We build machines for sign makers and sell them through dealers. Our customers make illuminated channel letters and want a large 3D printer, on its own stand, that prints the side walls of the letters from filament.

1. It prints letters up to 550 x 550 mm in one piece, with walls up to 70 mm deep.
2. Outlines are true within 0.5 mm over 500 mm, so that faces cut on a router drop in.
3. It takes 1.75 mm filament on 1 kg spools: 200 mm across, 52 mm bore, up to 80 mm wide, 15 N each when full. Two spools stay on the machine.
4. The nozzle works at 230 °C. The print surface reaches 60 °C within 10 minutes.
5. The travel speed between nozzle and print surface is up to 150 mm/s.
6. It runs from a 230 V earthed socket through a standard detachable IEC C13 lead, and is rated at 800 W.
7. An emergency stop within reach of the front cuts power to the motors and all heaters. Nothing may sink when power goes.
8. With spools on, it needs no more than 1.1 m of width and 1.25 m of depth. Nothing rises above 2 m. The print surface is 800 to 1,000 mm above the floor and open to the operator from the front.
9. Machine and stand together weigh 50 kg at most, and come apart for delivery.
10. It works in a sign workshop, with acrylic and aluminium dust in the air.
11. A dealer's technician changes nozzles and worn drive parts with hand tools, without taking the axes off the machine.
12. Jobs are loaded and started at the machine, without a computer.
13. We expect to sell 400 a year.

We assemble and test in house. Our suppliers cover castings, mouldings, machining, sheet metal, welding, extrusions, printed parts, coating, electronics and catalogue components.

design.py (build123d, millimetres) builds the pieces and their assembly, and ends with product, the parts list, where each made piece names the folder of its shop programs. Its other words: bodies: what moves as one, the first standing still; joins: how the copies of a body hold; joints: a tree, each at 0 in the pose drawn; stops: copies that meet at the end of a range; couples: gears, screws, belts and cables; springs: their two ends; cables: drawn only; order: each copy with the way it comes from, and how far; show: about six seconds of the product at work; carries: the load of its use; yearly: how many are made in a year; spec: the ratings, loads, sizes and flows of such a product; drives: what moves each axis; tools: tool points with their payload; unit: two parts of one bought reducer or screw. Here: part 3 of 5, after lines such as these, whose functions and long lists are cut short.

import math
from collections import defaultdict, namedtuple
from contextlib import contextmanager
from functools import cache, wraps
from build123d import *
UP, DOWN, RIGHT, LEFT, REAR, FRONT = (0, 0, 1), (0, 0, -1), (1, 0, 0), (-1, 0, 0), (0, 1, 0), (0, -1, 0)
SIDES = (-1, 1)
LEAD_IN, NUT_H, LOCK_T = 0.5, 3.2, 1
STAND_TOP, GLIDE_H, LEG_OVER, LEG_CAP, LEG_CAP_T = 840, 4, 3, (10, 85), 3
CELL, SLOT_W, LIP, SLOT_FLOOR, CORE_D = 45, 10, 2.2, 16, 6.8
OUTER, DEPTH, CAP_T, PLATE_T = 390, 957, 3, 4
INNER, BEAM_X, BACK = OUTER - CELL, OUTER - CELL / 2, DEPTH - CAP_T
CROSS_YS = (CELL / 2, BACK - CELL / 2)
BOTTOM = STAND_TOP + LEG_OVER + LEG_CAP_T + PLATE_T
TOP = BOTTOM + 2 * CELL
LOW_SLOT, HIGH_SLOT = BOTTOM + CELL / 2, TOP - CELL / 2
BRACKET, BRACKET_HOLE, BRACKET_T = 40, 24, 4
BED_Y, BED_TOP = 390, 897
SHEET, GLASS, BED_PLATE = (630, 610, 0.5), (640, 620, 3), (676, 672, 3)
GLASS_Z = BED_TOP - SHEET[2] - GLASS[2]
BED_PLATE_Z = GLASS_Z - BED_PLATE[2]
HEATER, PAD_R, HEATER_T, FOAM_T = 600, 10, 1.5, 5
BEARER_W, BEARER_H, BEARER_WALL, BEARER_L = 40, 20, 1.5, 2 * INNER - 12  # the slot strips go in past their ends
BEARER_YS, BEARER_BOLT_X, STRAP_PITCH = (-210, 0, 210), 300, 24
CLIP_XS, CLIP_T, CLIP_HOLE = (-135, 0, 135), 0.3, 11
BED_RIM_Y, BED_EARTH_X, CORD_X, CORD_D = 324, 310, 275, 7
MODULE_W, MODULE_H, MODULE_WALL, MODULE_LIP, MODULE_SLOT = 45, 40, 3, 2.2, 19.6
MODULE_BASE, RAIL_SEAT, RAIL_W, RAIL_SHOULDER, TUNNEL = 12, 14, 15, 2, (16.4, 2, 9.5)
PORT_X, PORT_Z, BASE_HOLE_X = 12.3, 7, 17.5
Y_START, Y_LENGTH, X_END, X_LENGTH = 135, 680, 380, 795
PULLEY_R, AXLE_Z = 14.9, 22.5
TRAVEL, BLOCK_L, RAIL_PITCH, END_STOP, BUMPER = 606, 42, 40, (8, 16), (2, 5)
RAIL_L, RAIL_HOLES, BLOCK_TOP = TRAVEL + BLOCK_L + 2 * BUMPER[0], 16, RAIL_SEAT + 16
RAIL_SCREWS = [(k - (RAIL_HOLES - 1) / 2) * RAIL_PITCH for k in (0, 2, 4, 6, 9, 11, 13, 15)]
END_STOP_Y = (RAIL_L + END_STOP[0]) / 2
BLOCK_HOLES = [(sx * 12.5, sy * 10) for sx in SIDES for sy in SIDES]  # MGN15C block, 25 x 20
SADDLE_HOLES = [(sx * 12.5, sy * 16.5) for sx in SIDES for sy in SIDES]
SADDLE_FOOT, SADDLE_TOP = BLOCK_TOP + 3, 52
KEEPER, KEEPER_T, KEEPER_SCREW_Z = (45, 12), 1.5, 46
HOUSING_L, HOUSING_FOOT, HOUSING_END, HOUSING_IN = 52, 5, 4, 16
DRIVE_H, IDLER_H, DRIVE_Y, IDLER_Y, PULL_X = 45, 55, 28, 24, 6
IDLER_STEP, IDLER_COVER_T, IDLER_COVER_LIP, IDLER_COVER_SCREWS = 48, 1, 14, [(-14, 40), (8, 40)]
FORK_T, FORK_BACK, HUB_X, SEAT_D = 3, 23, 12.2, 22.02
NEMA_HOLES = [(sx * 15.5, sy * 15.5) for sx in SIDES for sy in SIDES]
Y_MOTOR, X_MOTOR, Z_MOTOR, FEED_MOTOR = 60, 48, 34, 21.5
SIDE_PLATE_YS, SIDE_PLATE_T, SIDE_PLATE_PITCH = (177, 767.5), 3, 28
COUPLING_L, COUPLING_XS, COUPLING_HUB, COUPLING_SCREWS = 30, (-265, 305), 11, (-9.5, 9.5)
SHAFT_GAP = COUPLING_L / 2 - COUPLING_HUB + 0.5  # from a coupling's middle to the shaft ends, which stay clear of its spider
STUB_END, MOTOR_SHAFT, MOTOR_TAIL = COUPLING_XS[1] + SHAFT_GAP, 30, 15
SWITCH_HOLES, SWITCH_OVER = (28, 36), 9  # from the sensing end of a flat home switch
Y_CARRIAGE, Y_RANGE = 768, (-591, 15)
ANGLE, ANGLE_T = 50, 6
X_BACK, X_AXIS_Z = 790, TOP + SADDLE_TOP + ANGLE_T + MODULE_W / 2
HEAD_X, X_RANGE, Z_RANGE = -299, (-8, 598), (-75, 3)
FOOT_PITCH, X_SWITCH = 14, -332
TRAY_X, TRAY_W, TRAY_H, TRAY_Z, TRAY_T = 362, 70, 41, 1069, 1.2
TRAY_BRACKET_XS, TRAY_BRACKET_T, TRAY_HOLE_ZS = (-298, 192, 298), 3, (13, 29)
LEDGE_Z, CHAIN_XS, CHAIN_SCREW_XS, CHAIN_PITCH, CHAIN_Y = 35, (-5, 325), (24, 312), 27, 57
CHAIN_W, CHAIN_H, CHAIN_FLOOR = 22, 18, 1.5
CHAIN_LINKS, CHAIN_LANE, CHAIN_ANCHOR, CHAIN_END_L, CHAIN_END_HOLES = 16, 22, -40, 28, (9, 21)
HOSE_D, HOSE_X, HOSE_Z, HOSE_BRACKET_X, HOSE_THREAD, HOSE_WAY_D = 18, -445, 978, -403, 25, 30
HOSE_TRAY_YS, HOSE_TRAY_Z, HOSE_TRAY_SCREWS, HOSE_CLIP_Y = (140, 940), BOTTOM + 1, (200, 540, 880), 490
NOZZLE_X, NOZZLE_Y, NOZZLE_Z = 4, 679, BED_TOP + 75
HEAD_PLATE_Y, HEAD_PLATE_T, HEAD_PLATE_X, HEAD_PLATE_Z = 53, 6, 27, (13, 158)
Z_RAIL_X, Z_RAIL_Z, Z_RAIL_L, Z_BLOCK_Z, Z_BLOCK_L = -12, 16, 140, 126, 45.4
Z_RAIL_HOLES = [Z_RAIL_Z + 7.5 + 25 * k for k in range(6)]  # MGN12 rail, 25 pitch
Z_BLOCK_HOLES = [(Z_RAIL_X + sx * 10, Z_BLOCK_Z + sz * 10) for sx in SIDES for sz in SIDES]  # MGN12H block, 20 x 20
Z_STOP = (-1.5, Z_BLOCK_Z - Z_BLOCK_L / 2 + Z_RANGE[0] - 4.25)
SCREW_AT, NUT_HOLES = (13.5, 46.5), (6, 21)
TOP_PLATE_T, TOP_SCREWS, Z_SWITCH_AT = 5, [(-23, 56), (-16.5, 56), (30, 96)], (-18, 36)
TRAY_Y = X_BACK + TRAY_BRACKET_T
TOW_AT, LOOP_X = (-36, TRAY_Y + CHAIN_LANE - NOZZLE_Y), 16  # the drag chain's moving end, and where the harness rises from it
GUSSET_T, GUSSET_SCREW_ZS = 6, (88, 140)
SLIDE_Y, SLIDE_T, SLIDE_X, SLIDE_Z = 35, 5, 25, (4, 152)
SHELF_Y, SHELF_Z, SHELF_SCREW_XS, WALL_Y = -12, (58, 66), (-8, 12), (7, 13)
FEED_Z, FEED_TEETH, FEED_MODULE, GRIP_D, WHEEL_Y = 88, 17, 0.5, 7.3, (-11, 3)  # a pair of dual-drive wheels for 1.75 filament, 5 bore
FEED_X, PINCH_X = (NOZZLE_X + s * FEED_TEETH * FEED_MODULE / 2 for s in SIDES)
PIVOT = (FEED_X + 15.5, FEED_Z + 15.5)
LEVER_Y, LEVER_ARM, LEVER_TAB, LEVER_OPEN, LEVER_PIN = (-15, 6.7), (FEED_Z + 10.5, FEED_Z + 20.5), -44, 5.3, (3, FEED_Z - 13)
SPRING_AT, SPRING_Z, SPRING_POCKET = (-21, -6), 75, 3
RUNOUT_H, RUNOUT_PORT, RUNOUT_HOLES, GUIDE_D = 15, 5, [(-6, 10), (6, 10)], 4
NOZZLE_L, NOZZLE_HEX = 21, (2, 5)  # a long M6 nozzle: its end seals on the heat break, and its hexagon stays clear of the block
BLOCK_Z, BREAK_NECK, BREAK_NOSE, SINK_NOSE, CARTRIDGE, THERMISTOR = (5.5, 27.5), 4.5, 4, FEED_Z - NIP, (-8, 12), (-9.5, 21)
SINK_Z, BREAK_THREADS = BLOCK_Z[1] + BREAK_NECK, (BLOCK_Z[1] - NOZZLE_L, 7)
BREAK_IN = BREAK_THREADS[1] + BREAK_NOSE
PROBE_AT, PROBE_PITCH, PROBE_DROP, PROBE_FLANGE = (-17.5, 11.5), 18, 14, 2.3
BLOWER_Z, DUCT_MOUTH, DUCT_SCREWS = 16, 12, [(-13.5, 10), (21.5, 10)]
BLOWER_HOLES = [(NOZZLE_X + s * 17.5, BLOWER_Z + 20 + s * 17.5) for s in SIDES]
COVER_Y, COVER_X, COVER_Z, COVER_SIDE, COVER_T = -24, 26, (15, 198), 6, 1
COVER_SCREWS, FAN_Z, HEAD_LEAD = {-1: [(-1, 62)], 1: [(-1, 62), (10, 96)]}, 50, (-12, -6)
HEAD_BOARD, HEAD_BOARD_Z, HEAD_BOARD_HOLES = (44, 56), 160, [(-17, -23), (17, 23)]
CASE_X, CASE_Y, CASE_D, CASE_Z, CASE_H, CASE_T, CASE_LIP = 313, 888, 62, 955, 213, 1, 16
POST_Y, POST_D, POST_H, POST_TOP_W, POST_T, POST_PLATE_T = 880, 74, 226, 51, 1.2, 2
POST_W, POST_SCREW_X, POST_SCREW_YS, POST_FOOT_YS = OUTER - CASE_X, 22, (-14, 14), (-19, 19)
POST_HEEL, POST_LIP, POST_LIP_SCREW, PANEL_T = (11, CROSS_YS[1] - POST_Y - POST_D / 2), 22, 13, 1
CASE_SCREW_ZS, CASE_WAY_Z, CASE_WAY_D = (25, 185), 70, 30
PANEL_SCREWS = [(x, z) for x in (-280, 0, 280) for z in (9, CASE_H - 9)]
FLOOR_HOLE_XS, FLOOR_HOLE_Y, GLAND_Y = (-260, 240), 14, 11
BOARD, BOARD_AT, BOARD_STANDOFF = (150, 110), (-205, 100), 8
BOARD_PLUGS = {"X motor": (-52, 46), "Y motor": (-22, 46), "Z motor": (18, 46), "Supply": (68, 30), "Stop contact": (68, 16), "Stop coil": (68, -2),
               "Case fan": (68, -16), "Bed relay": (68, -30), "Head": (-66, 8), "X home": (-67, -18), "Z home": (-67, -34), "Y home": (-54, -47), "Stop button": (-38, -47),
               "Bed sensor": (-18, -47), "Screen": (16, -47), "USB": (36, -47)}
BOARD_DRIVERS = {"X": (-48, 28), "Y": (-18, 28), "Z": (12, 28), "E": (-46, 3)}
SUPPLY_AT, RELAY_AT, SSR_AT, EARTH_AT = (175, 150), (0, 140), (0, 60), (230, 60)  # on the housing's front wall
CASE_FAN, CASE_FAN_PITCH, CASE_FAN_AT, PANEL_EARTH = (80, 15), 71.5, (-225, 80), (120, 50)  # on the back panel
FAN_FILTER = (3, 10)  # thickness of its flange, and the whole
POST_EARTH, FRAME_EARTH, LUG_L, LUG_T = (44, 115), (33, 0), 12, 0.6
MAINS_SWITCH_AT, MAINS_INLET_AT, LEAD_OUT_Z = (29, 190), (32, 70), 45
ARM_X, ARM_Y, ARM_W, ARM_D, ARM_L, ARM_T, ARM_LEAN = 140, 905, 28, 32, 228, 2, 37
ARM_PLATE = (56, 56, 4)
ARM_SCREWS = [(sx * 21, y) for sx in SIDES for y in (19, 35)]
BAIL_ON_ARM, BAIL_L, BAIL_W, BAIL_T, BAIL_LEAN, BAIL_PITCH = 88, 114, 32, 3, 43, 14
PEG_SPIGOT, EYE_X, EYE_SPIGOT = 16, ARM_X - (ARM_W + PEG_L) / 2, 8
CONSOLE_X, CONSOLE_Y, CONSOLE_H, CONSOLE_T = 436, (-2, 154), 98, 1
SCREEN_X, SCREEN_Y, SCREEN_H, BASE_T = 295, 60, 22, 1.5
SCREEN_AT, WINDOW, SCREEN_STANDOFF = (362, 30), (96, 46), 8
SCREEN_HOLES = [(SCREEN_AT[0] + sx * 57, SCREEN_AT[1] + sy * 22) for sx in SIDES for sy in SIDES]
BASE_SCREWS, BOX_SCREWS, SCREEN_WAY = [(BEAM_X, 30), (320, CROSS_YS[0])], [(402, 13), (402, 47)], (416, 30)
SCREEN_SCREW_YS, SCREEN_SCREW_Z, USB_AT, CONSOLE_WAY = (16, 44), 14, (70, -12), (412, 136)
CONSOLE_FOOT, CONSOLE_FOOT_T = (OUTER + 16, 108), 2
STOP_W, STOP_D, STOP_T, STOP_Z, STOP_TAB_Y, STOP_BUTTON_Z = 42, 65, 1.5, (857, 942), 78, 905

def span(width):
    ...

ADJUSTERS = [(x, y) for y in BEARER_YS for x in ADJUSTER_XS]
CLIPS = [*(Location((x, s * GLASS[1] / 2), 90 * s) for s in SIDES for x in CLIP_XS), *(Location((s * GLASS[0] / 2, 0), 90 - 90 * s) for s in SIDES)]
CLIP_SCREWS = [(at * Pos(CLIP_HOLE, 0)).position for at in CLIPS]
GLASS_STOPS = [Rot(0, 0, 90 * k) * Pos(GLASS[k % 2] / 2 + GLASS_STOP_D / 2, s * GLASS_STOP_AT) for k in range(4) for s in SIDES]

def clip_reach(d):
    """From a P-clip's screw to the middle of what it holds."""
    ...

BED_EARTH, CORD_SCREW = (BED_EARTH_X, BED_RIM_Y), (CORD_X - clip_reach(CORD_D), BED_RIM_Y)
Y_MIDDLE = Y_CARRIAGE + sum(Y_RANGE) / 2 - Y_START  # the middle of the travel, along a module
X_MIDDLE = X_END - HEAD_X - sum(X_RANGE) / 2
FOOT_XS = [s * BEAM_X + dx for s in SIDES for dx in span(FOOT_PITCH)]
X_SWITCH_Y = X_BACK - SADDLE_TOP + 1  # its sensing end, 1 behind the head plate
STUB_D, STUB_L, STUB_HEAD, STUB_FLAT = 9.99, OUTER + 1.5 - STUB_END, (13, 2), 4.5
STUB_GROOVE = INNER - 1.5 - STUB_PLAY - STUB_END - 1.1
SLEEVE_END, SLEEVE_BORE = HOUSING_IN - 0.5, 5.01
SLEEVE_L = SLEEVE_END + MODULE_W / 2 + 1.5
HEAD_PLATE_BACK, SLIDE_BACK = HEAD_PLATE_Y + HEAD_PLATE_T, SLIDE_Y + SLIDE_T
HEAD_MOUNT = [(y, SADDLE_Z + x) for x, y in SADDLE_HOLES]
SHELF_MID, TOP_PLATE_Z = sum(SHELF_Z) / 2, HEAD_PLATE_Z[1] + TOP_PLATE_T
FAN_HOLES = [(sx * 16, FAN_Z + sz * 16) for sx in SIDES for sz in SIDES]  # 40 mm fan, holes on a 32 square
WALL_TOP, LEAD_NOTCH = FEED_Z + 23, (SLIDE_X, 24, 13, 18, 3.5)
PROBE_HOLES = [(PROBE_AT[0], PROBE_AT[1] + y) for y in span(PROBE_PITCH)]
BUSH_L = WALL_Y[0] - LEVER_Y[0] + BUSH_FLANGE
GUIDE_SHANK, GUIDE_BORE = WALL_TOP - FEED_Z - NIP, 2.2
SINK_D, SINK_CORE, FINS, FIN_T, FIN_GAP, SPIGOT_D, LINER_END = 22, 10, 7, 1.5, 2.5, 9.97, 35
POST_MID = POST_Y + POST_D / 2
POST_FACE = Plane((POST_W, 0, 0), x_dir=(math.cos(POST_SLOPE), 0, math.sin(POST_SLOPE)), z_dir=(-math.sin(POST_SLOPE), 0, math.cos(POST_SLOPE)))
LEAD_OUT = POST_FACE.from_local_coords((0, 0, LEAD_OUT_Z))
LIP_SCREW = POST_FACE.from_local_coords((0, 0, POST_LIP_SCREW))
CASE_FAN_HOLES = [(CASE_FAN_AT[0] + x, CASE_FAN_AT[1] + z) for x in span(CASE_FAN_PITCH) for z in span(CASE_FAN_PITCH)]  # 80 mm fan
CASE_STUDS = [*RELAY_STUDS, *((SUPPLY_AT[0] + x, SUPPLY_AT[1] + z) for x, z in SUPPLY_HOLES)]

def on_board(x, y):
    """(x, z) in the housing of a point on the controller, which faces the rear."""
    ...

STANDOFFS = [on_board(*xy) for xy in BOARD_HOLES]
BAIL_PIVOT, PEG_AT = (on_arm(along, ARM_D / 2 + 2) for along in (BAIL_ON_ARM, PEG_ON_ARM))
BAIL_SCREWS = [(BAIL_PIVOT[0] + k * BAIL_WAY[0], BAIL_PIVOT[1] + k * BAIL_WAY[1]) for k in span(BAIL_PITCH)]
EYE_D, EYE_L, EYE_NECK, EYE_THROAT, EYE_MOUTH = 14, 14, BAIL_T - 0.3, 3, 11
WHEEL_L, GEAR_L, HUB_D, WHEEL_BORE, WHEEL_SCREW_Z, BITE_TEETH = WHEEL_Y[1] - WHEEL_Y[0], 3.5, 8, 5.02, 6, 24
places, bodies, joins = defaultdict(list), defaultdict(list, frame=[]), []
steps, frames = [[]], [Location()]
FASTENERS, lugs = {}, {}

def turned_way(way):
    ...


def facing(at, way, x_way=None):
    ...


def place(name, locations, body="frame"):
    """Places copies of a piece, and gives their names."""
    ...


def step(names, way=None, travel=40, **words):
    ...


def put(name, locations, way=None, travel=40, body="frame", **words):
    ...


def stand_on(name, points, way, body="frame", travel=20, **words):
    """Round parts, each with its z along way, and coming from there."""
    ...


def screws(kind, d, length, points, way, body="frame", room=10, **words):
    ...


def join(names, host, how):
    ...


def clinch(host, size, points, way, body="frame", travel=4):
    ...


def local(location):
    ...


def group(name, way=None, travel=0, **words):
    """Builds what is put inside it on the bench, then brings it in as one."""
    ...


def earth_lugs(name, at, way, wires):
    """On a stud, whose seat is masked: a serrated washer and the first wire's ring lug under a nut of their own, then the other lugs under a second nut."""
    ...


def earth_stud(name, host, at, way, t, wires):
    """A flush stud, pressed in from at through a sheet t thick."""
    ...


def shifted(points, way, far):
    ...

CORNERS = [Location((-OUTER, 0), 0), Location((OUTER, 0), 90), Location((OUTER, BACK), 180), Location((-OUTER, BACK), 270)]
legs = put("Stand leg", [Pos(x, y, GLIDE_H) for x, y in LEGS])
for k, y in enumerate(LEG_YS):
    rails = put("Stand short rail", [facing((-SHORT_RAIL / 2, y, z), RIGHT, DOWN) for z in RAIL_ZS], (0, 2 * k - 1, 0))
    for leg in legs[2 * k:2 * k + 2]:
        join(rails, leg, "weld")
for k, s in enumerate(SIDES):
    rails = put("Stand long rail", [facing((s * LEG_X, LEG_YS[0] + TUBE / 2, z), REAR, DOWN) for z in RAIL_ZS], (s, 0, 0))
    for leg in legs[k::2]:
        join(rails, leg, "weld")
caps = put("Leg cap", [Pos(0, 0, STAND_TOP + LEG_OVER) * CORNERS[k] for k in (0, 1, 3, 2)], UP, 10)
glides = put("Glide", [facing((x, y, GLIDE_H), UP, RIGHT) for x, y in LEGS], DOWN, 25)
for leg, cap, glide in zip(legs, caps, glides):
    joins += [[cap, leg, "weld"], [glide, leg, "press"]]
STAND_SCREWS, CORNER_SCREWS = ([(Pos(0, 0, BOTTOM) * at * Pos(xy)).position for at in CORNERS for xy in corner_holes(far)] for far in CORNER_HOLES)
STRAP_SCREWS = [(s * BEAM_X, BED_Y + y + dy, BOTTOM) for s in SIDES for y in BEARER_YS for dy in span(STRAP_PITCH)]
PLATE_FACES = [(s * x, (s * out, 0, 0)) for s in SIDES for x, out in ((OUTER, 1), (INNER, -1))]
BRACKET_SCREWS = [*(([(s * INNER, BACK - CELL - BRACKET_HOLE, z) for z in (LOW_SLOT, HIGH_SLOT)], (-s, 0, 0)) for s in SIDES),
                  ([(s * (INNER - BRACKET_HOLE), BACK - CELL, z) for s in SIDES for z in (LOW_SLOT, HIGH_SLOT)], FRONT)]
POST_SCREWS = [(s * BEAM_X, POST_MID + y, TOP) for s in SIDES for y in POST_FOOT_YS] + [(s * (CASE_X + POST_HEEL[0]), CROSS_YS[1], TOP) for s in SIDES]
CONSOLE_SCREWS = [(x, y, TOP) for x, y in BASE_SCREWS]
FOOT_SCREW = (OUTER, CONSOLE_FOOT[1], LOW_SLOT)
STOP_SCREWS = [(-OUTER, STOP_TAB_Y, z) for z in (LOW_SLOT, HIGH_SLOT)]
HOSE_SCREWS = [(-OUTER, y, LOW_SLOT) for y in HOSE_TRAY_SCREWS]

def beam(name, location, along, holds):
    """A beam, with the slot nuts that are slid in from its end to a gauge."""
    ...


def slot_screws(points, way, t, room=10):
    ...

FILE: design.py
with group("frame", UP, 60):
    beam("Side beam", Pos(-BEAM_X, CAP_T, BOTTOM + CELL) * Rot(0, 180, 0), REAR, lambda at: at.X <= -INNER)
    with group("front beam", RIGHT, 20):
        beam("Front beam", Pos(0, CROSS_YS[0], BOTTOM + CELL), RIGHT, lambda at: abs(at.X) < INNER and at.Y < BED_Y)
    with group("rear beam", RIGHT, 20):
        beam("Rear beam", Pos(0, CROSS_YS[1], BOTTOM + CELL), RIGHT, lambda at: abs(at.X) < INNER and at.Y > BED_Y)
    with group("right beam", RIGHT, 20):
        beam("Side beam", Pos(BEAM_X, CAP_T, BOTTOM + CELL), REAR, lambda at: at.X >= INNER)
    for s in SIDES:
        screws("Cap", 8, 50, [(s * (OUTER - SLOT_FLOOR), y, z) for y in CROSS_YS for z in (LOW_SLOT, HIGH_SLOT)], (s, 0, 0))
    for y, way in ((CAP_T, FRONT), (BACK, REAR)):
        caps = put("End cap", [facing((s * BEAM_X, y, BOTTOM + CELL), way, UP) for s in SIDES], way, 15)
        joins += [[cap, f"Side beam-{k + 1}", "press"] for k, cap in enumerate(caps)]
    put("Corner plate", [Pos(0, 0, BOTTOM - PLATE_T) * at for at in CORNERS], DOWN, 10)
    put("Bearer strap", [Location((s * BEAM_X, BED_Y + y, BOTTOM - PLATE_T), 90 - 90 * s) for s in SIDES for y in BEARER_YS], DOWN, 10)
    slot_screws(CORNER_SCREWS + STRAP_SCREWS, DOWN, PLATE_T)
    put("Bearer", [Pos(0, BED_Y + y, BOTTOM + BEARER_H / 2) for y in BEARER_YS], UP, 100)
    bolts = [(s * BEARER_BOLT_X, BED_Y + y, BOTTOM) for s in SIDES for y in BEARER_YS]
    screws("Button", 5, 12, shifted(bolts, UP, BEARER_WALL), UP, room=30)
    stand_on("Nut M5", shifted(bolts, DOWN, PLATE_T), DOWN)
# These eight screws stay in reach from below, so the finished machine lifts off its stand
stand_on("Lock washer M6", shifted(STAND_SCREWS, DOWN, PLATE_T + LEG_CAP_T), DOWN)
screws("Button", 6, 16, shifted(STAND_SCREWS, DOWN, PLATE_T + LEG_CAP_T + LOCK_T), DOWN)
put("Corner bracket", [Location((s * INNER, BACK - CELL, z), 225 - 45 * s) for s in SIDES for z in (LOW_SLOT, HIGH_SLOT)], UP, 100)
for points, way in BRACKET_SCREWS:
    slot_screws(points, way, BRACKET_T, 50)
for s, host in zip(SIDES, ("Side beam-1", "Side beam-2")):
    strips = [(OUTER, 1, HIGH_SLOT, 202, 541), (OUTER, 1, HIGH_SLOT, 792, 162), (INNER, -1, HIGH_SLOT, 76, 76), (INNER, -1, HIGH_SLOT, 202, 541),
              (INNER, -1, HIGH_SLOT, 792, 76), (INNER, -1, LOW_SLOT, 74, 794), *[(OUTER, 1, LOW_SLOT, 160, 794)] * (s > 0)]
    for x, out, z, y, length in strips:
        join(put(f"Slot strip {length}", [facing((s * x, y, z), (s * out, 0, 0), REAR)], (s * out, 0, 0), 6), host, "snap")
join(put("Slot strip 600", [facing((-300, BACK - CELL, z), FRONT, RIGHT) for z in (LOW_SLOT, HIGH_SLOT)], FRONT, 6), "Rear beam-1", "snap")

# Bed: nine thumb nuts draw the plate down against its springs to level it
with local(Pos(0, BED_Y, 0)):
    put("Bed spring", [Pos(x, y, BOTTOM + BEARER_H) for x, y in ADJUSTERS], UP)
    with group("bed", UP, 80):
        put("Bed plate", [Pos(0, 0, BED_PLATE_Z)])
        join(put("Bed heater", [Pos(0, 0, BED_PLATE_Z - HEATER_T)], DOWN, 10), "Bed plate-1", "glue")
        join(put("Bed insulation", [Pos(0, 0, BED_PLATE_Z - HEATER_T - FOAM_T)], DOWN, 10), "Bed heater-1", "glue")
        screws("Button", 4, 10, [(*BED_EARTH, GLASS_Z)], UP)
        earth_lugs("bed", (*BED_EARTH, BED_PLATE_Z), DOWN, [(-2, -1, 0)])
        put("Cord clip", [facing((*CORD_SCREW, BED_PLATE_Z), DOWN, LEFT)], DOWN, 20)
        screws("Button", 4, 6, [(*CORD_SCREW, BED_PLATE_Z - 2)], DOWN)
        screws("Countersunk", 4, 50, [(x, y, GLASS_Z) for x, y in ADJUSTERS], UP)
        stand_on("Nut M4", [(x, y, BED_PLATE_Z) for x, y in ADJUSTERS], DOWN, travel=55)
    stand_on("Thumb nut M4", [(x, y, BOTTOM) for x, y in ADJUSTERS], DOWN)
    put("Glass", [Pos(0, 0, GLASS_Z)], UP, 80)
    join(put("Build sheet", [Pos(0, 0, GLASS_Z + GLASS[2])], UP, 80), "Glass-1", "glue")
    put("Glass clip", [Pos(0, 0, GLASS_Z) * at for at in CLIPS], UP, 20)
    screws("Button", 3, 4, shifted(CLIP_SCREWS, UP, GLASS_Z + CLIP_T), UP)
    put("Glass stop", [Pos(0, 0, GLASS_Z) * at for at in GLASS_STOPS], UP, 20)
    screws("Button", 3, 6, shifted([at.position for at in GLASS_STOPS], UP, GLASS_Z + GLASS[2]), UP)

def belt_module(name, axis, length, middle, at, fixed, moving, shaft):
    """One belt axis, with its saddle at y = at. Each pulley runs between two bearings: on the right both are in the housing, and on the others one is the motor's."""
    put(f"{axis} profile", [Location()], body=fixed)
    with group(name + " guide", FRONT, length):
        carriage = place("Ball block", [Pos(0, at, RAIL_SEAT)], moving)
        step(place("Rail", [Pos(0, middle, RAIL_SEAT)], fixed) + carriage)
        carriage += put("Belt grip", [Pos(0, at, BLOCK_TOP)], UP, 20, moving)
        carriage += put("Saddle", [Pos(0, at, 0)], UP, 20, moving)
        carriage += screws("Button", 3, 8, [(x, at + y, SADDLE_FOOT + 2) for x, y in BLOCK_HOLES], UP, moving)
    screws("Cap", 3, 10, [(0, middle + y, RAIL_SEAT + 5.5) for y in RAIL_SCREWS[:-1]], UP, fixed)
    screws("Cap", 3, 10, [(0, middle + RAIL_SCREWS[-1], RAIL_SEAT + 5.5)], UP, fixed, aside={copy: turned_way((0, -60, 0)) for copy in carriage})
    for s in SIDES:
        with local(Location((0, middle + s * END_STOP_Y, RAIL_SEAT), 90 - 90 * s)):
            with group(f"{name} stop {s}", UP, 40):
                stop = put("End stop", [Location()], body=fixed)
                join(put("Bumper", [Location()], FRONT, 10, fixed), stop[0], "glue")
            screws("Cap", 3, 20, [(0, 0, END_STOP[1])], UP, fixed)
    for housing, end in (("Idler housing", Rot(0, 0, 180)), ("Drive housing", Pos(0, length, 0))):
        with local(end):
            put(housing, [Location()], REAR, 20, fixed)
            screws("Cap", 4, 12, [(s * PORT_X, HOUSING_FOOT, PORT_Z) for s in SIDES], REAR, fixed)
    with local(Pos(0, -IDLER_Y, AXLE_Z)):
        put("Tension fork", [Rot(0, 0, 180)], UP, 50, fixed)
        step(place("Idler sleeve", [Rot(0, 90, 0)], fixed) + place("Idler wheel", [Rot(0, 90, 0)], name + " idler"), UP, 60)
        stand_on("Washer M5", [(MODULE_W / 2, 0, 0)], RIGHT, fixed)
        screws("Cap", 5, 55, [(MODULE_W / 2 + 1, 0, 0)], RIGHT, fixed)
        stand_on("Lock nut M5", [(-MODULE_W / 2, 0, 0)], LEFT, fixed)
        screws("Cap", 3, 10, [(s * PULL_X, IDLER_Y - HOUSING_L, 0) for s in SIDES], FRONT, fixed)
    with local(Pos(0, length + DRIVE_Y, AXLE_Z)):
        for s in SIDES if name == "right" else [-1]:
            seat = [facing((s * (MODULE_W / 2 - 4.5), 0, 0), (s, 0, 0))]
            outer = place("Bearing outer ring", seat, fixed)
            step(outer + place("Bearing inner ring", seat, shaft), (s, 0, 0), 15)
            join(outer, f"Drive housing-{len(places['Drive housing'])}", "glue")
        put("Pulley 10", [facing((0, 0, 0), LEFT if name == "right" else RIGHT, UP)], UP, 50, shaft)
        if name == "right":
            put("Stub shaft", [facing((STUB_END - BEAM_X, 0, 0), RIGHT, UP)], RIGHT, STUB_L + 10, shaft)
            put("E clip", [facing((STUB_END + STUB_GROOVE + 0.05 - BEAM_X, 0, 0), RIGHT, DOWN)], UP, 20, shaft)
            screws("Set", 4, 5, [(-HUB_X, 0, 9.5)], UP, shaft)
        else:
            put("Pulley shaft", [facing((SLEEVE_END, 0, 0), LEFT, UP)], LEFT, SLEEVE_L + 10, shaft)
            face = [facing((MODULE_W / 2, 0, 0), LEFT, DOWN)]
            step(place(f"{axis} motor", face, fixed) + place(f"{axis} motor shaft", face, shaft), RIGHT, 40)
            screws("Cap", 3, 10, [(HOUSING_IN, y, z) for y, z in NEMA_HOLES], LEFT, fixed)
            screws("Set", 4, 8, [(HUB_X, 0, 10)], UP, shaft)
    put(f"{axis} belt", [Pos(0, -IDLER_Y, AXLE_Z)], body=fixed, in_place="threaded")
    put("Belt keeper", [Pos(0, at, 0)], FRONT, BLOCK_L + 5, moving)
    screws("Button", 3, 6, [(0, at - BLOCK_L / 2 - KEEPER_T, KEEPER_SCREW_Z)], FRONT, moving)
    with local(Rot(0, 0, 180)):
        put("Idler cover", [Location()], UP, 20, fixed)
        screws("Button", 3, 5, [(x, HOUSING_L + IDLER_COVER_T, z) for x, z in IDLER_COVER_SCREWS], REAR, fixed)


# Y axis: one motor turns both pulleys; the bridge is squared with a coupling's set screw slack
SHAFT_Y, SHAFT_Z = Y_START + Y_LENGTH + DRIVE_Y, TOP + AXLE_Z
with local(Pos(-BEAM_X, Y_START, TOP)), group("left module", UP, 60):
    belt_module("left", "Y", Y_LENGTH, Y_MIDDLE, Y_CARRIAGE - Y_START, "frame", "bridge", "y shaft")
    with local(Pos(-(MODULE_W / 2 + HOUSING_IN) / 2, Y_LENGTH - SWITCH_OVER, DRIVE_H)):
        put("Y home switch", [Location()], UP, 10)
        screws("Button", 3, 10, [(0, y, 6) for y in SWITCH_HOLES], UP)
with local(Pos(0, SHAFT_Y, SHAFT_Z)):
    put("Coupling 5", [facing((COUPLING_XS[0], 0, 0), RIGHT, UP)], RIGHT, 25, "y shaft")
    put("Cross shaft", [facing((COUPLING_XS[0] + SHAFT_GAP, 0, 0), RIGHT)], RIGHT, 25, "y shaft")
    put("Coupling 10", [facing((COUPLING_XS[1], 0, 0), LEFT, UP)], RIGHT, 25, "y shaft")
with local(Pos(BEAM_X, Y_START, TOP)), group("right module", RIGHT, 70):
    belt_module("right", "Y", Y_LENGTH, Y_MIDDLE, Y_CARRIAGE - Y_START, "frame", "bridge", "y shaft")
for x, radii in zip(COUPLING_XS, ((2, 5), (5, STUB_FLAT))):
    for dx, r in zip(COUPLING_SCREWS, radii):
        screws("Set", 4, 6, [(x + dx, SHAFT_Y, SHAFT_Z + 6 + r)], UP, "y shaft")
for x, way in PLATE_FACES:
    put("Side plate", [Location((x, y, TOP), 90 - 90 * way[0]) for y in SIDE_PLATE_YS], way, 10)
    slot_screws([(x, y, HIGH_SLOT) for y in SIDE_PLATE_YS], way, SIDE_PLATE_T)
    screws("Button", 4, 8, shifted([(x, y + dy, TOP + PORT_Z) for y in SIDE_PLATE_YS for dy in span(SIDE_PLATE_PITCH)], way, SIDE_PLATE_T), way)
with local(Pos(-OUTER, 0, HOSE_TRAY_Z)), group("hose tray", LEFT, 20):
    put("Hose tray", [Location()])
    clip = Vector(HOSE_X + OUTER + clip_reach(HOSE_D), HOSE_CLIP_Y, 0)
    clinch("Hose tray-1", 4, [clip], DOWN)
    put("Hose clip", [Pos(clip + (0, 0, TRAY_T))], UP, 30)
    screws("Button", 4, 6, [clip + (0, 0, TRAY_T + 2)], UP)
slot_screws(HOSE_SCREWS, LEFT, TRAY_T)

# Bridge
X_MODULE = facing((X_END, X_BACK, X_AXIS_Z), FRONT, UP)
base_holes = lambda xs, t: [(x, X_BACK + t, X_AXIS_Z + s * BASE_HOLE_X) for x in xs for s in SIDES]
put("Bridge foot", [Pos(s * BEAM_X, Y_CARRIAGE, TOP + SADDLE_TOP) for s in SIDES], UP, 20, "bridge")
screws("Countersunk", 4, 14, [(s * BEAM_X + x, Y_CARRIAGE + y, TOP + SADDLE_TOP + ANGLE_T) for s in SIDES for x, y in SADDLE_HOLES], UP, "bridge")
with group("x module", UP, 70):
    with local(X_MODULE):
        belt_module("x", "X", X_LENGTH, X_MIDDLE, X_END - HEAD_X, "bridge", "head", "x shaft")
    with local(Pos(X_SWITCH, X_SWITCH_Y, X_AXIS_Z + MODULE_W / 2)):
        put("X home switch", [Location()], UP, 10, "bridge")
        screws("Button", 3, 10, [(0, y, 6) for y in SWITCH_HOLES], UP, "bridge")
    put("Tray bracket", [Pos(x, X_BACK, X_AXIS_Z) for x in TRAY_BRACKET_XS], REAR, 10, "bridge")
    put("Hose bracket", [Pos(HOSE_BRACKET_X, X_BACK, X_AXIS_Z)], REAR, 10, "bridge")
    screws("Button", 4, 10, base_holes((*TRAY_BRACKET_XS, HOSE_BRACKET_X), TRAY_BRACKET_T), REAR, "bridge")
screws("Cap", 4, 16, base_holes(FOOT_XS, ANGLE_T), REAR, "bridge")
stand_on("Hose fitting", [(HOSE_X, X_BACK, HOSE_Z)], FRONT, "bridge")
put("Hose fitting nut", [facing((HOSE_X, TRAY_Y, HOSE_Z), REAR, RIGHT)], REAR, 20, "bridge")
with local(Pos(0, TRAY_Y, TRAY_Z)):
    with group("chain tray", REAR, 20):
        put("Chain tray", [Location()], body="bridge")
        clinch("Chain tray-1", 4, [(x, TRAY_T, z) for x in TRAY_BRACKET_XS for z in TRAY_HOLE_ZS], REAR, "bridge")
        clinch("Chain tray-1", 3, [(x, CHAIN_Y, LEDGE_Z - TRAY_T) for x in CHAIN_SCREW_XS], DOWN, "bridge")
        put("Drag chain", [Pos(0, CHAIN_Y, LEDGE_Z)], UP, 20, "bridge")
        screws("Button", 3, 5, [(x, CHAIN_Y, LEDGE_Z + CHAIN_FLOOR) for x in CHAIN_SCREW_XS], UP, "bridge")
        clinch("Chain tray-1", 3, [(CHAIN_ANCHOR + x, CHAIN_LANE, 0) for x in CHAIN_END_HOLES], DOWN, "bridge")
        put("Chain end", [Pos(CHAIN_ANCHOR, CHAIN_LANE, TRAY_T)], UP, 50, "bridge")
        screws("Button", 3, 5, [(CHAIN_ANCHOR + x, CHAIN_LANE, TRAY_T + CHAIN_FLOOR) for x in CHAIN_END_HOLES], UP, "bridge")
    screws("Button", 4, 8, [(x, -TRAY_BRACKET_T, z) for x in TRAY_BRACKET_XS for z in TRAY_HOLE_ZS], FRONT, "bridge")

# Head
HEAD = Vector(HEAD_X, NOZZLE_Y, NOZZLE_Z)
with local(Pos(HEAD)):
    put("Head plate", [Location()], FRONT, 20, "head")
    screws("Countersunk", 4, 14, [(x, HEAD_PLATE_Y, z) for x, z in HEAD_MOUNT], FRONT, "head")
    z_block = place("Z ball block", [facing((Z_RAIL_X, HEAD_PLATE_Y, Z_BLOCK_Z), FRONT, RIGHT)], "slide")
    step(place("Z rail", [facing((Z_RAIL_X, HEAD_PLATE_Y, Z_RAIL_Z + Z_RAIL_L / 2), FRONT, RIGHT)], "head") + z_block, FRONT, 20)
    screws("Cap", 3, 8, [(Z_RAIL_X, HEAD_PLATE_Y - 3.5, z) for z in Z_RAIL_HOLES[:4]], FRONT, "head")
    screws("Cap", 3, 8, [(Z_RAIL_X, HEAD_PLATE_Y - 3.5, z) for z in Z_RAIL_HOLES[4:]], FRONT, "head", aside={z_block[0]: [0, 0, -50]})
    z_stop = screws("Cap", 5, 6, [(Z_STOP[0], HEAD_PLATE_Y, Z_STOP[1])], FRONT, "head")
    put("Head gusset", [Location()], RIGHT, 20, "head")
    screws("Cap", 3, 12, [(HEAD_PLATE_X + GUSSET_T, HEAD_PLATE_Y + HEAD_PLATE_T / 2, z) for z in GUSSET_SCREW_ZS], RIGHT, "head")
    with group("z drive", UP, 160):
        put("Top plate", [Location()], body="head")
        face = [facing((*SCREW_AT, TOP_PLATE_Z), DOWN, REAR)]
        step(place("Z motor", face, "head") + place("Z screw", face, "z screw"), UP, 140)
        screws("Cap", 3, 8, [(SCREW_AT[0] + x, SCREW_AT[1] + y, HEAD_PLATE_Z[1]) for x, y in NEMA_HOLES], DOWN, "head")
        put("Z nut", [Pos(*SCREW_AT, Z_BLOCK_Z)], DOWN, 120, "slide")
        put("Chain end", [Pos(*TOW_AT, TOP_PLATE_Z)], UP, 20, "head")
        screws("Button", 3, 6, [(TOW_AT[0] + x, TOW_AT[1], TOP_PLATE_Z + CHAIN_FLOOR) for x in CHAIN_END_HOLES], UP, "head")
        stand_on("Z home switch", [(*Z_SWITCH_AT, SLIDE_Z[1] + Z_RANGE[1] + 1)], UP, "head")
        stand_on("Thin nut M8", [(*Z_SWITCH_AT, TOP_PLATE_Z)], UP, "head", 35)
    screws("Cap", 3, 10, [(x, y, TOP_PLATE_Z) for x, y in TOP_SCREWS], UP, "head")
    with group("extruder", FRONT, 40):
        put("Feeder body", [Location()], body="slide")
        join(put("Lever stop pin", [facing((LEVER_PIN[0], WALL_Y[1], LEVER_PIN[1]), FRONT)], FRONT, 15, "slide"), "Feeder body-1", "press")
        face = (FEED_X, WALL_Y[1], FEED_Z)
        step(place("Feed motor", [facing(face, FRONT, UP)], "slide") + place("Feed motor shaft", [facing(face, FRONT, DOWN)], "feed wheel"), REAR, 40)
        screws("Countersunk", 3, 10, [(FEED_X + x, WALL_Y[0], FEED_Z + z) for x, z in NEMA_HOLES[:3]], FRONT, "slide")
        put("Slide plate", [Location()], REAR, 20, "slide")
        screws("Countersunk", 4, 12, [(x, SLIDE_BACK, SHELF_MID) for x in SHELF_SCREW_XS], REAR, "slide")
        put("Blower", [facing((NOZZLE_X, SLIDE_Y, BLOWER_Z + 20), FRONT, RIGHT)], FRONT, 60, "slide")
        screws("Cap", 2, 10, [(x, SLIDE_Y - 6, z) for x, z in BLOWER_HOLES], FRONT, "slide")
        put("Feed wheel", [facing((FEED_X, WHEEL_Y[0], FEED_Z), REAR, LEFT)], FRONT, 30, "feed wheel")
        screws("Set", 3, 2, [(FEED_X, WHEEL_Y[0] + WHEEL_SCREW_Z, FEED_Z + HUB_D / 2)], UP, "feed wheel")
        with group("hot end", DOWN, 60), local(Pos(NOZZLE_X, 0, 0)):
            put("Heater block", [Location()], body="slide")
            put("Nozzle", [Location()], DOWN, 25, "slide")
            put("Heat break", [Pos(0, 0, NOZZLE_L)], UP, 10, "slide")
            put("Liner", [Pos(0, 0, SINK_Z + BREAK_IN)], UP, 10, "slide")
            put("Heat sink", [Pos(0, 0, SINK_Z)], UP, 50, "slide")
            for name, (y, z), d in (("Heater cartridge", CARTRIDGE, 6), ("Thermistor", THERMISTOR, 3)):
                put(name, [facing((-10, y, z), RIGHT)], RIGHT, 25, "slide")
                screws("Set", 3, 5, [(0, y - d / 2 - 5, z)], FRONT, "slide")
        screws("Set", 3, 6, [(NOZZLE_X, -SPIGOT_D / 2 - 6, SHELF_MID)], FRONT, "slide")
        put("Fan duct", [Location()], DOWN, 25, "slide")
        screws("Cap", 3, 8, [(x, SLIDE_Y - 3, z) for x, z in DUCT_SCREWS], FRONT, "slide")
        stand_on("Probe spacer", [(x, y, SHELF_Z[0]) for x, y in PROBE_HOLES], DOWN, "slide", 60)
        put("Probe", [Pos(*PROBE_AT, SHELF_Z[0] - PROBE_DROP)], LEFT, 30, "slide")
        screws("Button", 3, 20, [(x, y, SHELF_Z[0] - PROBE_DROP - PROBE_FLANGE) for x, y in PROBE_HOLES], DOWN, "slide", 25)
        with group("lever", path=[[3, 0, 0], [0, 0, 40]]):
            put("Feed lever", [Location()], body="lever")
            with group("pinch wheel", RIGHT, 25):
                put("Pinch wheel", [facing((PINCH_X, WHEEL_Y[0], FEED_Z), REAR, LEFT)], body="pinch wheel")
                for y in (sum(WHEEL_Y) / 2, WHEEL_Y[0]):
                    put("Needle cage", [facing((PINCH_X, y, FEED_Z), REAR)], FRONT, 20, "pinch wheel")
            join(put("Pinch pin", [facing((PINCH_X, sum(WHEEL_Y) / 2 - 10, FEED_Z), REAR)], FRONT, 25, "lever"), "Feed lever-1", "press")
        stand_on("Lever bush", [(PIVOT[0], WALL_Y[0], PIVOT[1])], FRONT, "slide", 30)
        screws("Cap", 3, 35, [(PIVOT[0], WALL_Y[0] - BUSH_L, PIVOT[1])], FRONT, "slide")
        put("Lever spring", [Pos(*SPRING_AT, SPRING_Z)], body="slide", path=[[0, 0, -SPRING_POCKET - 1], [-30, 0, 0]])
        put("Thumb nut M3", [Pos(*SPRING_AT, SPRING_Z - 6.9)], LEFT, 30, "slide")
        lever_stop = stand_on("Hex bolt M3x40", [(*SPRING_AT, SHELF_Z[0])], DOWN, "slide", 50)
    screws("Button", 3, 8, [(x, SLIDE_Y, z) for x, z in Z_BLOCK_HOLES], FRONT, "slide")
    screws("Cap", 3, 12, [(x, SLIDE_Y, Z_BLOCK_Z) for x in NUT_HOLES], FRONT, "slide")
    with local(Pos(NOZZLE_X, 0, WALL_TOP)):
        with group("inlet", UP, 30):
            put("Runout sensor", [Location()], body="slide")
            put("Filament guide", [Pos(0, 0, -GUIDE_SHANK)], DOWN, 10, "slide")
            stand_on("Tube coupler", [(0, 0, RUNOUT_H)], UP, "slide")
        screws("Cap", 3, 20, [(x, y, RUNOUT_H) for x, y in RUNOUT_HOLES], UP, "slide")
    with group("head cover", FRONT, 60):
        put("Head cover", [Location()], body="slide")
        join(put("Standoff M3x6", [facing((x, COVER_Y, HEAD_BOARD_Z + z), REAR) for x, z in HEAD_BOARD_HOLES], FRONT, 10, "slide"), "Head cover-1", "press")
        put("Head board", [facing((0, COVER_Y + 6, HEAD_BOARD_Z), REAR, LEFT)], REAR, 50, "slide")
        screws("Button", 3, 5, [(x, COVER_Y + 7.6, HEAD_BOARD_Z + z) for x, z in HEAD_BOARD_HOLES], REAR, "slide")
        put("Hot end fan", [facing((0, COVER_Y + COVER_T, FAN_Z), REAR, RIGHT)], REAR, 50, "slide")
        screws("Button", 3, 10, [(x, COVER_Y, z) for x, z in FAN_HOLES], FRONT, "slide")
        join(stand_on("Head grommet", [(*HEAD_LEAD, COVER_Z[1] - COVER_T)], UP, "slide", 8), "Head cover-1", "snap")
    for s in SIDES:
        screws("Button", 3, 4, [(s * COVER_X, y, z) for y, z in COVER_SCREWS[s]], (s, 0, 0), "slide")

# Rear housing, electrics and spool holder
POSTS = [Location((s * CASE_X, POST_MID, TOP), 90 - 90 * s) for s in SIDES]
CASE = Vector(0, CASE_Y, CASE_Z)
PANEL = CASE + (0, CASE_D, 0)
for k, post in enumerate(POSTS):
    with local(post), group(f"post plate {k + 1}", UP, 30):
        plate = put("Post plate", [Location()])[0]
        clinch(plate, 4, [(POST_SCREW_X, y, POST_H - POST_T - POST_PLATE_T) for y in POST_SCREW_YS], DOWN)
        clinch(plate, 4, [LIP_SCREW - POST_FACE.x_dir * (POST_T + POST_PLATE_T)], -POST_FACE.x_dir)
        if post is POSTS[1]:
            earth_stud("frame", plate, (*FRAME_EARTH, 0), UP, POST_PLATE_T, [FRONT, REAR])
slot_screws(POST_SCREWS, UP, POST_PLATE_T)
with group("housing", REAR, 90), local(Pos(CASE)):
    put("Housing", [Location()])
    for s in SIDES:
        clinch("Housing-1", 4, [(s * (CASE_X - CASE_T), POST_MID - CASE_Y, z) for z in CASE_SCREW_ZS], (-s, 0, 0), travel=80)
        join(stand_on("Way grommet", [(s * CASE_X, POST_MID - CASE_Y, CASE_WAY_Z)], (-s, 0, 0), travel=8), "Housing-1", "snap")
    join(put("Arm plate", [Pos(s * ARM_X, ARM_Y - CASE_Y, CASE_H - CASE_T - ARM_PLATE[2]) for s in SIDES], DOWN, 80), "Housing-1", "glue")
    clinch("Housing-1", 3, [(x, CASE_D - CASE_T, z) for x, z in PANEL_SCREWS], FRONT)
    join(stand_on("Grommet", [(x, FLOOR_HOLE_Y, CASE_T) for x in FLOOR_HOLE_XS], DOWN, travel=8), "Housing-1", "snap")
    join(put("Case standoff", [facing((x, 0, z), REAR) for x, z in STANDOFFS], FRONT, 12), "Housing-1", "press")
    join(put("Stud M4x10", [facing((x, 0, z), REAR) for x, z in CASE_STUDS], FRONT, 14), "Housing-1", "press")
    earth_stud("main", "Housing-1", (EARTH_AT[0], 0, EARTH_AT[1]), REAR, CASE_T, [RIGHT, (2, 0, 3), (-1, 0, 2), LEFT, (1, 0, -2)])
    on_wall = lambda at, y=CASE_T: facing((at[0], y, at[1]), REAR, RIGHT)
    with group("controller", REAR, CASE_D):
        board = put("Controller board", [on_wall(BOARD_AT, BOARD_STANDOFF)])
        join(put("Stepper driver", [on_wall(on_board(*at), BOARD_STANDOFF + 1.6) for at in BOARD_DRIVERS.values()], REAR, 20), board[0], "solder")
    screws("Button", 3, 6, [(x, BOARD_STANDOFF + 1.6, z) for x, z in STANDOFFS], REAR)
    for name, at in (("Power supply", SUPPLY_AT), ("Stop relay", RELAY_AT), ("Bed relay", SSR_AT)):
        put(name, [on_wall(at)], REAR, CASE_D)
    stand_on("Nut M4", [(x, CASE_T + 3, z) for x, z in CASE_STUDS], REAR)
for s in SIDES:
    screws("Button", 4, 6, [(s * (CASE_X + POST_PLATE_T), POST_MID, CASE_Z + z) for z in CASE_SCREW_ZS], (s, 0, 0))
put("Cord gland", [facing(CASE + (CORD_X, GLAND_Y, 0), DOWN, RIGHT)], path=[[0, 0, -12], [0, -300, 0]])
put("Gland nut", [Pos(CASE + (CORD_X, GLAND_Y, CASE_T))], path=[[0, 0, CASE_LIP + 2], [0, CASE_D + 10, 0]])
with local(POSTS[0]), group("left post", UP, POST_H + 10):
    put("Left post", [Location()])
    join(stand_on("Post grommet", [LEAD_OUT - POST_FACE.x_dir * POST_T], POST_FACE.x_dir, travel=8), "Left post-1", "snap")
    join(stand_on("Blanking plug", [(MAINS_SWITCH_AT[0] - 8, POST_D / 2 - POST_T, MAINS_SWITCH_AT[1] + 5)], REAR, travel=8), "Left post-1", "snap")
with local(POSTS[1]):
    with group("right post", UP, POST_H + 10):
        put("Right post", [Location()])
        earth_stud("post", "Right post-1", (POST_EARTH[0], POST_D / 2, POST_EARTH[1]), FRONT, POST_T, [(1, 0, -2)])
    for name, (x, z), s in (("Mains switch", MAINS_SWITCH_AT, -1), ("Mains inlet", MAINS_INLET_AT, 1)):
        join(put(name, [facing((x, s * POST_D / 2, z), (0, s, 0), RIGHT)], (0, s, 0), 30), "Right post-1", "snap")
screws("Button", 4, 6, [(s * (CASE_X + POST_SCREW_X), POST_MID + y, TOP + POST_H) for s in SIDES for y in POST_SCREW_YS], UP)
for post in POSTS:
    with local(post):
        screws("Button", 4, 6, [LIP_SCREW], POST_FACE.x_dir)
with local(Pos(PANEL)):
    with group("back panel", REAR, 60):
        put("Back panel", [Location()])
        put("Case fan", [facing((CASE_FAN_AT[0], 0, CASE_FAN_AT[1]), FRONT, RIGHT)], FRONT, 20)
        put("Fan filter", [facing((CASE_FAN_AT[0], PANEL_T, CASE_FAN_AT[1]), REAR, RIGHT)], REAR, 20)
        screws("Button", 4, 25, [(x, PANEL_T + FAN_FILTER[0], z) for x, z in CASE_FAN_HOLES], REAR)
        stand_on("Nut M4", [(x, -CASE_FAN[1], z) for x, z in CASE_FAN_HOLES], FRONT)
        earth_stud("panel", "Back panel-1", (PANEL_EARTH[0], PANEL_T, PANEL_EARTH[1]), FRONT, PANEL_T, [RIGHT])
    screws("Button", 3, 6, [(x, PANEL_T, z) for x, z in PANEL_SCREWS], REAR)
with local(Pos(0, ARM_Y, CASE_Z + CASE_H)):
    for s in SIDES:
        with group(f"spool arm {s}", UP, 20):
            arm = put("Spool arm", [Pos(s * ARM_X, 0, 0)])
            clinch(arm[0], 4, [(s * (ARM_X + ARM_W / 2 - ARM_T), y, z) for y, z in BAIL_SCREWS], (-s, 0, 0))
    screws("Button", 4, 8, [(s * ARM_X + x, y, ARM_T) for s in SIDES for x, y in ARM_SCREWS], UP)
    with local(Pos(0, *BAIL_PIVOT) * Rot(90 + BAIL_LEAN, 0, 0)), group("bail", REAR, 60):
        put("Guide bail", [Location()])
        stand_on("Filament eye", [(s * EYE_X, BAIL_L - BAIL_T + EYE_NECK, 0) for s in SIDES], FRONT)
        stand_on("Tube coupler", [(s * EYE_X, BAIL_L, 0) for s in SIDES], REAR)
    for s in SIDES:
        screws("Button", 4, 8, [(s * (ARM_X + ARM_W / 2 + BAIL_T), y, z) for y, z in BAIL_SCREWS], (s, 0, 0))
        outside = Vector(s * (ARM_X + ARM_W / 2), *PEG_AT)
        stand_on("Spool peg", [outside], (-s, 0, 0), travel=ARM_W + 10)
        stand_on("Peg washer", [outside], (s, 0, 0))
        screws("Button", 6, 16, shifted([outside], (s, 0, 0), 2), (s, 0, 0))

# Console and stop box
with local(Pos(0, 0, TOP)), group("console bracket", RIGHT, 20):
    put("Console bracket", [Location()])
    clinch("Console bracket-1", 4, [(*CONSOLE_FOOT, CONSOLE_T + CONSOLE_FOOT_T - CONSOLE_H)], UP)
slot_screws([FOOT_SCREW], RIGHT, CONSOLE_FOOT_T)
with local(Pos(0, 0, TOP)):
    with group("console", RIGHT, 110):
        put("Console box", [Location()])
        clinch("Console box-1", 4, [(x, y, -CONSOLE_T) for x, y in BOX_SCREWS], DOWN)
        join(stand_on("Grommet", [(*CONSOLE_WAY, CONSOLE_T - CONSOLE_H)], DOWN, travel=8), "Console box-1", "snap")
        join(put("USB socket", [facing((CONSOLE_X, *USB_AT), RIGHT, REAR)], RIGHT, 25), "Console box-1", "snap")
        with group("console base", UP, 10):
            put("Console base", [Location()])
            join(put("Standoff M3x8", [Pos(x, y, 0) for x, y in SCREEN_HOLES], DOWN, 12), "Console base-1", "press")
            for x, s in ((SCREEN_X, 1), (CONSOLE_X, -1)):
                clinch("Console base-1", 3, [(x + s * (CONSOLE_T + BASE_T), y, SCREEN_SCREW_Z) for y in SCREEN_SCREW_YS], (s, 0, 0))
        screws("Button", 4, 6, [(x, y, BASE_T) for x, y in BOX_SCREWS], UP)
        join(stand_on("Console grommet", [(*SCREEN_WAY, -CONSOLE_T)], UP, travel=8), "Console base-1", "snap")
slot_screws(CONSOLE_SCREWS, UP, BASE_T)

with local(Pos(0, 0, TOP)):
    screws("Button", 4, 6, [(*CONSOLE_FOOT, -CONSOLE_H)], DOWN)
    put("Touch screen", [Pos(*SCREEN_AT, SCREEN_STANDOFF)], UP, 30)
    screws("Button", 3, 6, [(x, y, SCREEN_STANDOFF + 1.6) for x, y in SCREEN_HOLES], UP)
    put("Screen cover", [Location()], UP, 30)
    for x, way in ((SCREEN_X, LEFT), (CONSOLE_X, RIGHT)):
        screws("Button", 3, 4, [(x, y, SCREEN_SCREW_Z) for y in SCREEN_SCREW_YS], way)
with local(Pos(-OUTER, 0, 0)), group("stop box", LEFT, 20):
    put("Stop box", [Location()])
    stand_on("Stop button", [(-STOP_W / 2, 0, STOP_BUTTON_Z)], FRONT, travel=40)
    put("Stop button nut", [facing((-STOP_W / 2, STOP_T, STOP_BUTTON_Z), REAR)], path=[[0, 32, 0], [STOP_W + 3, 0, 0]])
    join(stand_on("Stop grommet", [(-STOP_W / 2, STOP_D - STOP_T, LOW_SLOT + 16)], REAR, travel=8), "Stop box-1", "snap")
slot_screws(STOP_SCREWS, LEFT, STOP_T)


# Wiring
# 230 V 4 A: fused inlet, mains switch, then the power supply and, through one pole of the stop relay and the bed relay, the bed heater with its own thermostat and fuse.
#   The bed's cord has three cores in a silicone sheath, and is gripped by a gland in the housing's floor and a P-clip on the bed plate.
#   Earth: from the inlet to the housing's stud, under a nut of its own; from there to the power supply, the back panel, the bed plate, and the right post plate, then on to the right post.
#   The post plates and the console base are bare zinc; their screws bond all four beams through serrated slot nuts. Serrated washers under its screws bond the stand.
# 24 V 8.3 A: power supply to the controller's Supply terminal. It feeds the case fan, the hot end fan, the three home switches and the stop relay's coil.
#   The coil's current passes the stop button and a transistor (Q4). The processor drops the relay if a heater runs away, and so does a reset by its watchdog.
# 24 V switched, 6 A: the stop relay's other pole, on the Stop contact terminal. It feeds the four DRV8825 drivers (2.1 A peak, each with a heat sink 20 before the case fan), the 50 W cartridge heater and the blower.
# 5 V 1 A and 3.3 V 0.3 A: made on the controller, for the touch screen, USB socket, probe, run-out sensor and processor.
# Y motor: driver A2, red lead. Y home switch, stop button, bed thermistor, case fan, bed relay, screen and USB: the plugs of those names, each by its own lead.
# X motor (driver A1, white lead) and X home switch: through the hose. Z motor (A3) and Z home switch: through the hose and the drag chain.
# Feed motor (A4), cartridge heater (Q1), blower (Q2), hot end fan, thermistor, probe and run-out sensor: Head plug, hose, drag chain, head board.
# Two-pole leads are keyed by the series of their plugs: JST PH on both thermistors, JST VH on the cartridge heater and the stop relay's coil,
#   Micro-Fit 3.0 on the case fan, JST XH on the head's two fans, the stop button and the bed relay
# In hose and chain the leads are loose high-flex cores of 1.8 at most, drawn as one bundle
# They are laid in with their plugs on: the hose, its fitting and the grommets are slit, and the chain's links snap open. The back panel's two leads have a loop, so that it can be laid down.
# The steppers run open loop, with no brake or encoder; the fine lead of the Z screw holds the slide when the power is off.
# Cable ties fix the leads at each grommet and along the beams; they and the insulated crimp sleeves are not drawn

cables = []
BLACK_LEAD, RED_LEAD, EARTH_LEAD, MAINS_LEAD, NEUTRAL_LEAD = "black rubber", "#b8233f plastic", "#7ab030 plastic", "#6b4226 plastic", "#2a55b0 plastic"


def laid(body, r, *corners):
    """Stations along straight runs that meet in bends of radius r."""
    points = [(frames[-1] * Pos(at)).position for at in corners]
    ways = [(b - a).normalized() for a, b in zip(points, points[1:])]
    stations = [(points[0], ways[0])]
    for at, before, after in zip(points[1:], ways, ways[1:]):
        back = r * math.tan(math.radians(before.get_angle(after)) / 2)
        stations += [(at - before * back, before), (at + after * back, after)]
    return [[body, [round(v, 2) for v in at], [round(v, 3) for v in way]] for at, way in (*stations, (points[-1], ways[-1]))]


def cable(d, finish, through):
    cables.append({"d": d, "finish": finish, "through": through})


def lead(d, finish, *corners, body="frame"):
    cable(d, finish, laid(body, 3.2 * d, *corners))


def to_plug(name, y=922):
    """The last run of a lead, square onto a plug of the controller."""
    x, z = on_board(*BOARD_PLUGS[name])
    return (x, y, CASE_Z + z), (x, CASE_Y + BOARD_STANDOFF + 3, CASE_Z + z)


def to_terminal(at, dx, dz, high, y=938):
    return (at[0] + dx, y, CASE_Z + at[1] + dz), (at[0] + dx, CASE_Y + CASE_T + high, CASE_Z + at[1] + dz)


LIVE, NEUTRAL, EARTH, MINUS, PLUS = (to_terminal(SUPPLY_AT, dx, dz, 16, 924) for dx, dz in ((80, 9), (80, 0), (80, -9), (-80, -6), (-80, 6)))
WAY_Z, (LEFT_WAY, RIGHT_WAY), FLOOR_Y = CASE_Z + CASE_WAY_Z, FLOOR_HOLE_XS, CASE_Y + FLOOR_HOLE_Y
BED_EDGE, PAD_Z = BED_Y + HEATER / 2, BED_PLATE_Z - HEATER_T
CORD_IN, CORD_OUT = Vector(CORD_X, CASE_Y + GLAND_Y, CASE_Z + 14), Vector(CORD_X, BED_Y + BED_RIM_Y - 7, BED_PLATE_Z - CORD_D / 2 - 1)

# Mains
for finish, x, z, terminal in ((MAINS_LEAD, 346, WAY_Z + 3, LIVE), (NEUTRAL_LEAD, 338, WAY_Z + 7, NEUTRAL)):
    lead(2.5, finish, (x + 4, 928, 1016), (x + 4, 900, 1016), (x + 4, 900, 1060), (x, 925, 1095), (x, 925, 1136), (x, 902, 1136))
    lead(2.5, finish, (x, 902, 1124), (x, 918, 1124), (x, 912, z), (x - 56, 912, z), (x - 56, 924, terminal[0][2]), *terminal)
lead(2.5, EARTH_LEAD, (341, 928, 1003), (341, 912, 1003), (326, 913, WAY_Z - 6), (298, 913, WAY_Z - 6), *lugs["main", 0][::-1])
lead(2.5, EARTH_LEAD, *lugs["main", 1], (296, 921, WAY_Z - 2), (327, 921, WAY_Z - 2), (340, 892, 985), (346, 892, 965), *lugs["frame", 0][::-1])
lead(2.5, EARTH_LEAD, *lugs["frame", 1], (364, 940, 975), (368, 945, 1030), *lugs["post", 0][::-1])
lead(2.5, EARTH_LEAD, *lugs["main", 2], (230, 924, 1065), *EARTH)
lead(2.5, EARTH_LEAD, *lugs["main", 3], (60, 912, 1015), (60, 925, 985), (200, 938, 985), (200, 946, 1005), *lugs["panel", 0][::-1])
lead(2.5, MAINS_LEAD, *LIVE[::-1], (70, 936, 1085), *to_terminal(RELAY_AT, 16, -10, 37))
lead(2.5, MAINS_LEAD, *to_terminal(RELAY_AT, 16, 10, 37)[::-1], (34, 938, 1085), *to_terminal(SSR_AT, 10, 15.5, 26, 930))
cable(CORD_D, BLACK_LEAD, laid("frame", 3.2 * CORD_D, CORD_IN, (CORD_X, CORD_IN.Y, 880), (CORD_X, 770, 880), CORD_OUT + (0, 30, 0), CORD_OUT))
lead(2, MAINS_LEAD, CORD_IN + (-1.5, 0, 0), CORD_IN + (-1.5, 0, 12), (235, 925, 978), *to_terminal(SSR_AT, 10, -15.5, 26, 930))
lead(2, NEUTRAL_LEAD, CORD_IN + (1.5, 0, 0), CORD_IN + (1.5, 0, 80), *NEUTRAL)
lead(2, EARTH_LEAD, CORD_IN + (0, 1.5, 0), CORD_IN + (0, 1.5, 22), *lugs["main", 4][::-1])
lead(2, EARTH_LEAD, CORD_OUT, CORD_OUT + (0, -13, 0), *lugs["bed", 0][::-1])
for finish, dx in ((MAINS_LEAD, -2), (NEUTRAL_LEAD, 2)):
    lead(2, finish, CORD_OUT + (dx, 0, 0), (CORD_X + dx - 4, BED_EDGE, PAD_Z))

# 24 V, and what is plugged in within the housing
lead(2.5, RED_LEAD, *PLUS[::-1], (55, 924, 1130), (-70, 924, 1130), *to_plug("Supply"))
lead(2.5, BLACK_LEAD, *MINUS[::-1], (55, 920, 1126), (-66, 920, 1126), *to_plug("Supply", 917))
lead(3.5, RED_LEAD, *to_terminal(RELAY_AT, 0, 10, 37, 941)[::-1], (-70, 936, 1085), *to_plug("Stop contact", 928))
lead(2.5, BLACK_LEAD, *to_terminal(RELAY_AT, -16, -10, 37)[::-1], (-70, 930, 1070), *to_plug("Stop coil"))
lead(2.5, BLACK_LEAD, *to_terminal(SSR_AT, -10, 15.5, 26, 928)[::-1], *to_plug("Bed relay"))
FAN_LEAD = PANEL + (CASE_FAN_AT[0] + CASE_FAN[0] / 2, -6, CASE_FAN_AT[1] - 25)
lead(2.5, BLACK_LEAD, FAN_LEAD, FAN_LEAD + (140, 0, 0), FAN_LEAD + (140, 0, 35), *to_plug("Case fan", 942))

# Leads on the frame
lead(4, RED_LEAD, (-INNER + Y_MOTOR - 3.5, SHAFT_Y, SHAFT_Z - 24.6), (-INNER + Y_MOTOR - 3.5, SHAFT_Y, 910), (-328, 782, 895), (-298, 762, 895),
     (LEFT_WAY + 3, FLOOR_Y - 1, 918), (LEFT_WAY + 3, FLOOR_Y - 1, 972), (-240, 924, 985), *to_plug("Y motor", 924))
lead(3, BLACK_LEAD, (-386.75, 846, 988), (-386.75, 873, 988), (-335, 873, 988), (-305, 880, 925), (LEFT_WAY, FLOOR_Y + 3, 925), (LEFT_WAY, FLOOR_Y + 3, 972), (-284, 926, 1000), (-284, 926, 1080),
     *to_plug("Y home", 926))
lead(4, BLACK_LEAD, (-411, 30, STOP_BUTTON_Z - 4), (-411, 54, LOW_SLOT + 16), (-411, 105, LOW_SLOT + 16), (-407, 122, 837), (-365, 160, 837), (-365, 745, 837), (-350, 775, 845),
     (-285, 800, 845), (LEFT_WAY - 3, FLOOR_Y - 1, 870), (LEFT_WAY - 3, FLOOR_Y - 1, 970), (-290, 930, 992), (-290, 930, 1090), *to_plug("Stop button", 930))
UP_TO_BOARD = (-110, 920, 985), (-110, 920, 1120)
lead(3, BLACK_LEAD, (RIGHT_WAY, BED_EDGE, PAD_Z - 0.5), (RIGHT_WAY, 735, PAD_Z - 0.5), (RIGHT_WAY, 780, 873), (RIGHT_WAY - 3.5, FLOOR_Y, 873), (RIGHT_WAY - 3.5, FLOOR_Y, 968), (-90, FLOOR_Y, 968),
     *UP_TO_BOARD, *to_plug("Bed sensor"))
